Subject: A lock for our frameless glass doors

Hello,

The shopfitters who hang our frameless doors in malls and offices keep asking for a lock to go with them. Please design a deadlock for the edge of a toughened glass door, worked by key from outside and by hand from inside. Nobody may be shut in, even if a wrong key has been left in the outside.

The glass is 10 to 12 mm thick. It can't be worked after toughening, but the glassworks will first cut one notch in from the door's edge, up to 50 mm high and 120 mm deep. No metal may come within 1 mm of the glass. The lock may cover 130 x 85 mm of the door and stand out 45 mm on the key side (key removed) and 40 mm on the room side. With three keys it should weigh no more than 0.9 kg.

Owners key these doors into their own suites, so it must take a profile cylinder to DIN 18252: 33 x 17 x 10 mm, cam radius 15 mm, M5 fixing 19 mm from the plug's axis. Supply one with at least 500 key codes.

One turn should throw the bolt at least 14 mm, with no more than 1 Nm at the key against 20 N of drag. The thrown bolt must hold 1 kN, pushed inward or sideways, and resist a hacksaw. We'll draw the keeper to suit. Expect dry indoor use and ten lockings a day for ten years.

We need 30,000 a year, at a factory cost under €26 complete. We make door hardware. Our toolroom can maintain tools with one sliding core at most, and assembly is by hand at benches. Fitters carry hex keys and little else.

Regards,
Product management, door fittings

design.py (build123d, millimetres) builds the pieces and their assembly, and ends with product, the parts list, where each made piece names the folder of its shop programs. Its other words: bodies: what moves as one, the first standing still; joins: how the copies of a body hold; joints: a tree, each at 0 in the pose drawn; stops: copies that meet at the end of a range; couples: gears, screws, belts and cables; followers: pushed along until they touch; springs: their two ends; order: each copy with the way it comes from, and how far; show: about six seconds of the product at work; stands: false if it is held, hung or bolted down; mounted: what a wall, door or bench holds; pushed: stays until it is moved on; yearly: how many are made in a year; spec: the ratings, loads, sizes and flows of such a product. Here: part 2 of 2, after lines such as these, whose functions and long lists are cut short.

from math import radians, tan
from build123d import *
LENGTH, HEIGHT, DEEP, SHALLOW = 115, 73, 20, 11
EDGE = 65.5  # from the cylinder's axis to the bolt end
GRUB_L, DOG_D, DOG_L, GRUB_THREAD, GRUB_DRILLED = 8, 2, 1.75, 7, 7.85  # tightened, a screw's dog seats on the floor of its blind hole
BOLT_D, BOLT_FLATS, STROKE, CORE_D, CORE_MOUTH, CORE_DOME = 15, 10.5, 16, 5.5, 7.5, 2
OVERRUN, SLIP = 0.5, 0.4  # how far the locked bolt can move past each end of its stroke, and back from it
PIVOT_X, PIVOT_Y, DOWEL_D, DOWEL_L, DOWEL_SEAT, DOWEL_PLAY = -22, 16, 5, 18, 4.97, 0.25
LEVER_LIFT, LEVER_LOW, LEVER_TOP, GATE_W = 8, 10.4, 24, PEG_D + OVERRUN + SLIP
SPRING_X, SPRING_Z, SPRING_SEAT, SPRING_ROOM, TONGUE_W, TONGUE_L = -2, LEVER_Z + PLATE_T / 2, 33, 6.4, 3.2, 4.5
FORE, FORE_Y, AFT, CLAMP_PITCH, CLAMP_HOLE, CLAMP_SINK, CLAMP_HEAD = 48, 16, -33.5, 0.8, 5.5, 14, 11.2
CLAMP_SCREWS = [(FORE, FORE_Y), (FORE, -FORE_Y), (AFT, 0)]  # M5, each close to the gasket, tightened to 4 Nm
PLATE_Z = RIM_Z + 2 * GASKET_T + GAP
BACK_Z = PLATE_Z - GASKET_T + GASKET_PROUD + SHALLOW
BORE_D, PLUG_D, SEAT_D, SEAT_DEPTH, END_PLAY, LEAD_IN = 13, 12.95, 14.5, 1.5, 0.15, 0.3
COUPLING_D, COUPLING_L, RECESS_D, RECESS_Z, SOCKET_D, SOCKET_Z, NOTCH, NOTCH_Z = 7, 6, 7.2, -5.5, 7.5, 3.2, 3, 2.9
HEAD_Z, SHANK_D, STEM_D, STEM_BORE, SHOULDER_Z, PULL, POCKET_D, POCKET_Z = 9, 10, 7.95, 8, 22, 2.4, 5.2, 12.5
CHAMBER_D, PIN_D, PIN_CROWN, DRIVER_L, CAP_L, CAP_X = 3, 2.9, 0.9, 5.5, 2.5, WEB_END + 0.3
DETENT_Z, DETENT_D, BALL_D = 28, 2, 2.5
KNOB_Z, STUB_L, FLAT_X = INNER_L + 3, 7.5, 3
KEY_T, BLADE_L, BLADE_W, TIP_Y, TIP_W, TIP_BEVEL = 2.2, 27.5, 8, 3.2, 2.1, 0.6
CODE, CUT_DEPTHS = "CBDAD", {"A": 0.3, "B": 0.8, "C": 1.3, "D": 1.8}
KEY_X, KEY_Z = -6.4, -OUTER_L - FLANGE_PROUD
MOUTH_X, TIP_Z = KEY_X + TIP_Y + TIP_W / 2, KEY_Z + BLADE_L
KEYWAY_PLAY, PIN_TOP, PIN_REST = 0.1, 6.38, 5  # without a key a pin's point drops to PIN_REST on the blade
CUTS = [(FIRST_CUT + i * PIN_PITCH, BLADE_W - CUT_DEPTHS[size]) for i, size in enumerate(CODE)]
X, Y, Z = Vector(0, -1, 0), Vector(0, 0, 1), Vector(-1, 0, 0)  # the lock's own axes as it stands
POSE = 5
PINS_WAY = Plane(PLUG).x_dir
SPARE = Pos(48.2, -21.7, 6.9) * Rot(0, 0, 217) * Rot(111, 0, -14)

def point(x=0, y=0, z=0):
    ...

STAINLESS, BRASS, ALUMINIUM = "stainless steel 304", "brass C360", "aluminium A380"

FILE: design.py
MADE = {
    "Lock body": (ALUMINIUM, "black paint"), "Back plate": (ALUMINIUM, "black paint"),
    "Gasket": ("card", "black plastic"),  # black vulcanised fibre
    "Sleeve": ("PA6", "black plastic"), "Carrier": ("ABS", "black plastic"),
    **dict.fromkeys(["Deep cover", "Shallow cover", "Escutcheon"], (STAINLESS, "stainless steel")),
    "Bolt": ("zinc", "zinc"), "Core pin": ("case-hardening steel 16MnCr5", "blackened steel"), "Peg": ("cold-heading steel C10C", "zinc steel"),
    **dict.fromkeys(["Lid", "Tail", "Lever"], ("steel C45", "zinc steel")),
    "Housing": ("brass CW617N", "nickel"), "Plug": (BRASS, "nickel"), "Spindle": (BRASS, "nickel"), "Thumbturn": ("zinc", "nickel"),
    **dict.fromkeys(["Cam", "Coupling"], ("sintered steel", "blackened steel")),
    **dict.fromkeys(["Key pin A", "Key pin B", "Key pin C", "Key pin D", "Driver", "Cap"], (BRASS, "brass")),
    **dict.fromkeys(["Lever spring", "Pin spring", "Detent spring", "Coupling spring", "Spindle spring"], (STAINLESS, "stainless steel")),
    **dict.fromkeys(["Clip", "Ring"], ("stainless spring steel 301", "stainless steel")), "Key": ("nickel silver", "nickel silver"),
}
BOUGHT = {"Clamp screw": "ISO10642 M5x35", "Cylinder screw": "ISO10642 M5x40", "Cover screw": "grub screw with dog point, ISO 4028 M3x8",
          "Lid screw": "ISO10642 M3x8 with locking patch", "Thumbturn screw": "ISO4026 M4x5 with locking patch",
          "Carrier screw": "TAPPING 2.9x9.5", "Dowel": "ISO2338 5x18", "Ball": "BALL 2.5", "Cover pad": "self-adhesive foam pad 8 x 1.5"}
WORDS = {"Bolt": {"set": True}, "Peg": {"set": True}, "Clip": {"flexible": True}, "Cover pad": {"material": "foam", "finish": "black rubber"},
         "Cover screw": {"material": "steel", "finish": "blackened steel",
                         "threads": [{"male": True, "d": 3, "pitch": 0.5, "from": [0, 0, 0], "to": [0, 0, DOG_L - GRUB_L]}]}}
KEY_PINS = [f"Key pin {size}-{CODE[:i + 1].count(size)}" for i, size in enumerate(CODE)]
STACKS = [(i + 1, pin, y, KEY_Z + x) for i, (pin, (x, y)) in enumerate(zip(KEY_PINS, CUTS))]
LOCKED, OPEN = -180 - POSE, 180 - POSE  # where the key comes out
OPENING = KNOB_Z - BACK_Z  # the clamp opens until its cover meets the thumbturn
TURN, TRAVEL = [LOCKED - 59.5, OPEN + 179.5], [-OVERRUN, STROKE + OVERRUN]


def copies(name, count):
    return [f"{name}-{i + 1}" for i in range(count)]


def joint(name, kind, on, where, axis, limits, **words):
    return {"name": name, "type": kind, "on": on, "moves": name, "at": where, "axis": axis, "range": limits, **words}


def put(names, way=None, travel=40, **words):
    return {"put": [names] if isinstance(names, str) else names, **({"from": way, "travel": travel} if way else {}), **words}


product = {
    "name": "Glass door patch lock",
    "yearly": 30000,
    "pieces": {**{name: {"folder": name.lower().replace(" ", "_"), "material": material, "finish": finish, **WORDS.get(name, {})}
                  for name, (material, finish) in MADE.items()},
               **{name: {"bought": part, **WORDS.get(name, {})} for name, part in BOUGHT.items()}},
    "stands": False,
    "mounted": ["Lock body-1"],  # the pane holds both halves, between the gaskets
    "bodies": {
        "frame": ["Lock body-1"], "plug": ["Plug-1", "Clip-1"], "key": ["Key-1"],
        "ring": ["Ring-1", "Key-2", "Key-3"],  # each spare key also swings and slides on the ring
        "cam": ["Cam-1"], "spindle": ["Spindle-1", "Thumbturn-1", "Thumbturn screw-1"], "coupling": ["Coupling-1", "Coupling spring-1"],
        "bolt": ["Bolt-1", "Core pin-1", "Tail-1", "Peg-1"], "lever": ["Lever-1"], "ball": ["Ball-1"],
        "back": ["Back plate-1", "Gasket-2", "Sleeve-1", "Shallow cover-1", "Cover screw-3", "Cover screw-4", "Cover pad-3", "Cover pad-4"],
        **{f"screw {i}": [f"Clamp screw-{i}"] for i in (1, 2, 3)},
        **{f"pin {i}": [pin] for i, pin, _, _ in STACKS}, **{f"driver {i}": [f"Driver-{i}"] for i, *_ in STACKS},
    },
    "joins": [["Dowel-1", "Lock body-1", "press"], ["Core pin-1", "Bolt-1", "press"], ["Bolt-1", "Tail-1", "stake"], ["Peg-1", "Tail-1", "stake"],
              ["Gasket-1", "Lid-1", "glue"], ["Gasket-2", "Back plate-1", "glue"],  # by their self-adhesive backs
              *[[pad, half, "glue"] for pad, half in zip(copies("Cover pad", 4), 2 * ["Lock body-1"] + 2 * ["Back plate-1"])],  # likewise
              ["Sleeve-1", "Back plate-1", "glue"],  # round the spigot, which it thus covers on any glass
              ["Clip-1", "Plug-1", "snap"], *[[cap, "Housing-1", "press"] for cap in copies("Cap", 6)],
              ["Escutcheon-1", "Carrier-1", "snap"], ["Key-2", "Ring-1", "linked"], ["Key-3", "Ring-1", "linked"]],

    "joints": [
        joint("back", "slide", "frame", point(z=PLATE_Z), Z, [0, OPENING]),
        *[joint(f"screw {i + 1}", "hinge", "back", point(x, y, PLATE_Z), Z, [0, 360 * OPENING / CLAMP_PITCH]) for i, (x, y) in enumerate(CLAMP_SCREWS)],
        joint("plug", "hinge", "frame", point(), Z, TURN, holds_by=["Driver-1", "Plug-1"]),
        joint("key", "slide", "plug", point(z=KEY_Z), -Z, [0, 30], comes_out=True, after={"plug": OPEN}),  # it also comes out at LOCKED
        joint("ring", "hinge", "key", [54.5, -0.5, HEIGHT / 2], [0.5, 0.87, 0], [-130, 0], slack=True),  # it swings every way in the key's eye
        joint("cam", "hinge", "frame", point(), Z, TURN, holds_by=["Ball-1", "Spindle-1"]),
        joint("spindle", "slide", "cam", point(), Z, [0, PULL]),
        joint("coupling", "slide", "plug", point(), -Z, [TIP_Z + COUPLING_L - NOTCH_Z, TIP_Z - RECESS_Z]),
        joint("bolt", "slide", "frame", point(EDGE), -X, TRAVEL, holds_by=["Lever-1", "Peg-1"]),
        joint("lever", "hinge", "frame", point(PIVOT_X, PIVOT_Y), Z, [0, LEVER_LIFT + 0.5]),
        joint("ball", "slide", "frame", point(-STEM_D / 2, 0, DETENT_Z), X, [0, 0.6]),
        *[joint(f"pin {i}", "slide", "plug", point(z=z), PINS_WAY, [PIN_REST - y, BLADE_W - y + 0.1]) for i, _, y, z in STACKS],
        *[joint(f"driver {i}", "slide", "frame", point(-PLUG_D / 2, 0, z), X, [y - BLADE_W - 0.1, y - PIN_REST + 0.1]) for i, _, y, z in STACKS],
    ],
    "stops": [{"joint": "bolt", "at": end, "between": ["Tail-1", "Dowel-1"]} for end in TRAVEL],
    "couples": [  # a fitter turns the clamp screws one at a time, with the shallow cover off
        {"follows": "back", "drive": "screw 1", "ratio": CLAMP_PITCH / 360, "between": ["Lock body-1", "Clamp screw-1"]},
        *[{"follows": f"screw {i}", "drive": "back", "ratio": 360 / CLAMP_PITCH, "between": [f"Clamp screw-{i}", "Lock body-1"]} for i in (2, 3)],
    ],
    "followers": [
        {"joint": "coupling", "between": ["Coupling-1", "Key-1"], "toward": 1},
        {"joint": "cam", "between": ["Spindle-1", "Coupling-1"], "pushed": True},  # with the key out, the thumbturn turns the cam alone
        {"joint": "bolt", "between": ["Tail-1", "Cam-1"], "pushed": True},
        {"joint": "lever", "between": ["Lever-1", "Cam-1"], "toward": -1},
        {"joint": "ball", "between": ["Ball-1", "Spindle-1"], "toward": 1},
        *[{"joint": f"pin {i}", "between": [pin, "Key-1"], "toward": -1} for i, pin, _, _ in STACKS],
        *[{"joint": f"driver {i}", "between": [f"Driver-{i}", pin, "Plug-1", "Key-1"], "toward": 1} for i, pin, _, _ in STACKS],
    ],
    "springs": [
        {"copy": "Lever spring-1", "from": ["frame", point(SPRING_X, SPRING_SEAT, SPRING_Z)], "to": ["lever", point(SPRING_X, LEVER_TOP, SPRING_Z)]},
        {"copy": "Coupling spring-1", "from": ["spindle", point(z=POCKET_Z)], "to": ["coupling", point(z=TIP_Z + COUPLING_L)]},
        {"copy": "Spindle spring-1", "from": ["frame", point(z=SHOULDER_Z)], "to": ["spindle", point(z=HEAD_Z)]},
        {"copy": "Detent spring-1", "from": ["frame", point(CAP_X + CAP_L, 0, DETENT_Z)], "to": ["ball", point(-STEM_D / 2 - BALL_D, 0, DETENT_Z)]},
        *[{"copy": f"Pin spring-{i}", "from": ["frame", point(CAP_X + CAP_L, 0, z)], "to": [f"driver {i}", point(-PLUG_D / 2 - DRIVER_L, 0, z)]}
          for i, _, _, z in STACKS],
    ],
    "order": [
        {"group": "core", "steps": [put("Plug-1"), put("Key-1", -Z), put(KEY_PINS, PINS_WAY, 10), put("Coupling-1", Z, 10)]},
        {"group": "cylinder", "steps": [
            put("Housing-1"), put("Spindle spring-1", -Z, 60), put("Cam-1", X), put("Spindle-1", -Z, 80), put("Coupling spring-1", -Z, 50), put("@core", -Z),
            put("Clip-1", PINS_WAY, 20), put([*copies("Driver", 5), "Ball-1"], -X, 25),
            put([*copies("Pin spring", 5), "Detent spring-1"], -X, 25), put(copies("Cap", 6), -X, 10)]},
        {"group": "catch", "steps": [put("Lever-1"), put("Lever spring-1", Y, 10)]},
        {"group": "slider", "steps": [put("Tail-1"), put("Peg-1", -Z, 15), put("Bolt-1", -Z, 15), put("Core pin-1", X, 25)]},
        {"group": "backing", "steps": [put("Back plate-1"), put("Sleeve-1", -Z, 15), put("Gasket-2", -Z, 15), put(["Cover pad-3", "Cover pad-4"], Z, 10)]},
        {"group": "front", "steps": [put("Deep cover-1"), put("Carrier-1", -Z, 10), put(copies("Carrier screw", 2), Z, 30)]},
        put("Lock body-1"), put("Dowel-1", Z, 25), put("@catch", Z, 20), put("@slider", Z, 20),
        put("@cylinder", path=[Z * 23, X * -1.7, Z * 45]), put("Cylinder screw-1", -Y, 45),
        put("Lid-1", Z), put(copies("Lid screw", 4), Z, 15), put("Gasket-1", Z), put("@backing", Z), put(copies("Clamp screw", 3), Z), put(copies("Cover pad", 2), -Z, 10),
        put("@front", path=[Z * -22, X * 1.7, Z * -50]), put("Escutcheon-1", path=[Z * -10.8, X * 1.5, Z * -35]), put("Shallow cover-1", Z),
        put(["Cover screw-1", "Cover screw-3"], Y, 10), put(["Cover screw-2", "Cover screw-4"], -Y, 10), put("Thumbturn-1", Z, 15), put("Thumbturn screw-1", PINS_WAY, 10),
        put("Key-2", -Z, 15), put("Key-3", Plane(SPARE).z_dir, 5), put("Ring-1", in_place="threaded"),
    ],
    "show": [{"move": {"plug": OPEN, "ring": -120}, "seconds": 1.5}, {"move": {"key": 30}, "seconds": 0.8}, {"move": {"key": 0}, "seconds": 0.8},
             {"move": {"plug": 0, "ring": 0}, "seconds": 1.5}, {"move": {"plug": LOCKED, "ring": -120}, "seconds": 1}, {"move": {"plug": 0, "ring": 0}, "seconds": 1}],
    "spec": {"size": [None, None, HEIGHT], "work": [{"drive": "plug", "by": "finger", "out": "bolt", "travel": STROKE, "newtons": 20}],
             "loads": [{"on": "Bolt-1", "newtons": 1000, "way": -X, "at": point(EDGE + STROKE)}, {"joint": "plug", "newton_metres": 1.5},
                       *[{"on": "Bolt-1", "newtons": 1000, "way": way, "at": point(EDGE + STROKE / 2)} for way in (Z, -Z)]]},
}
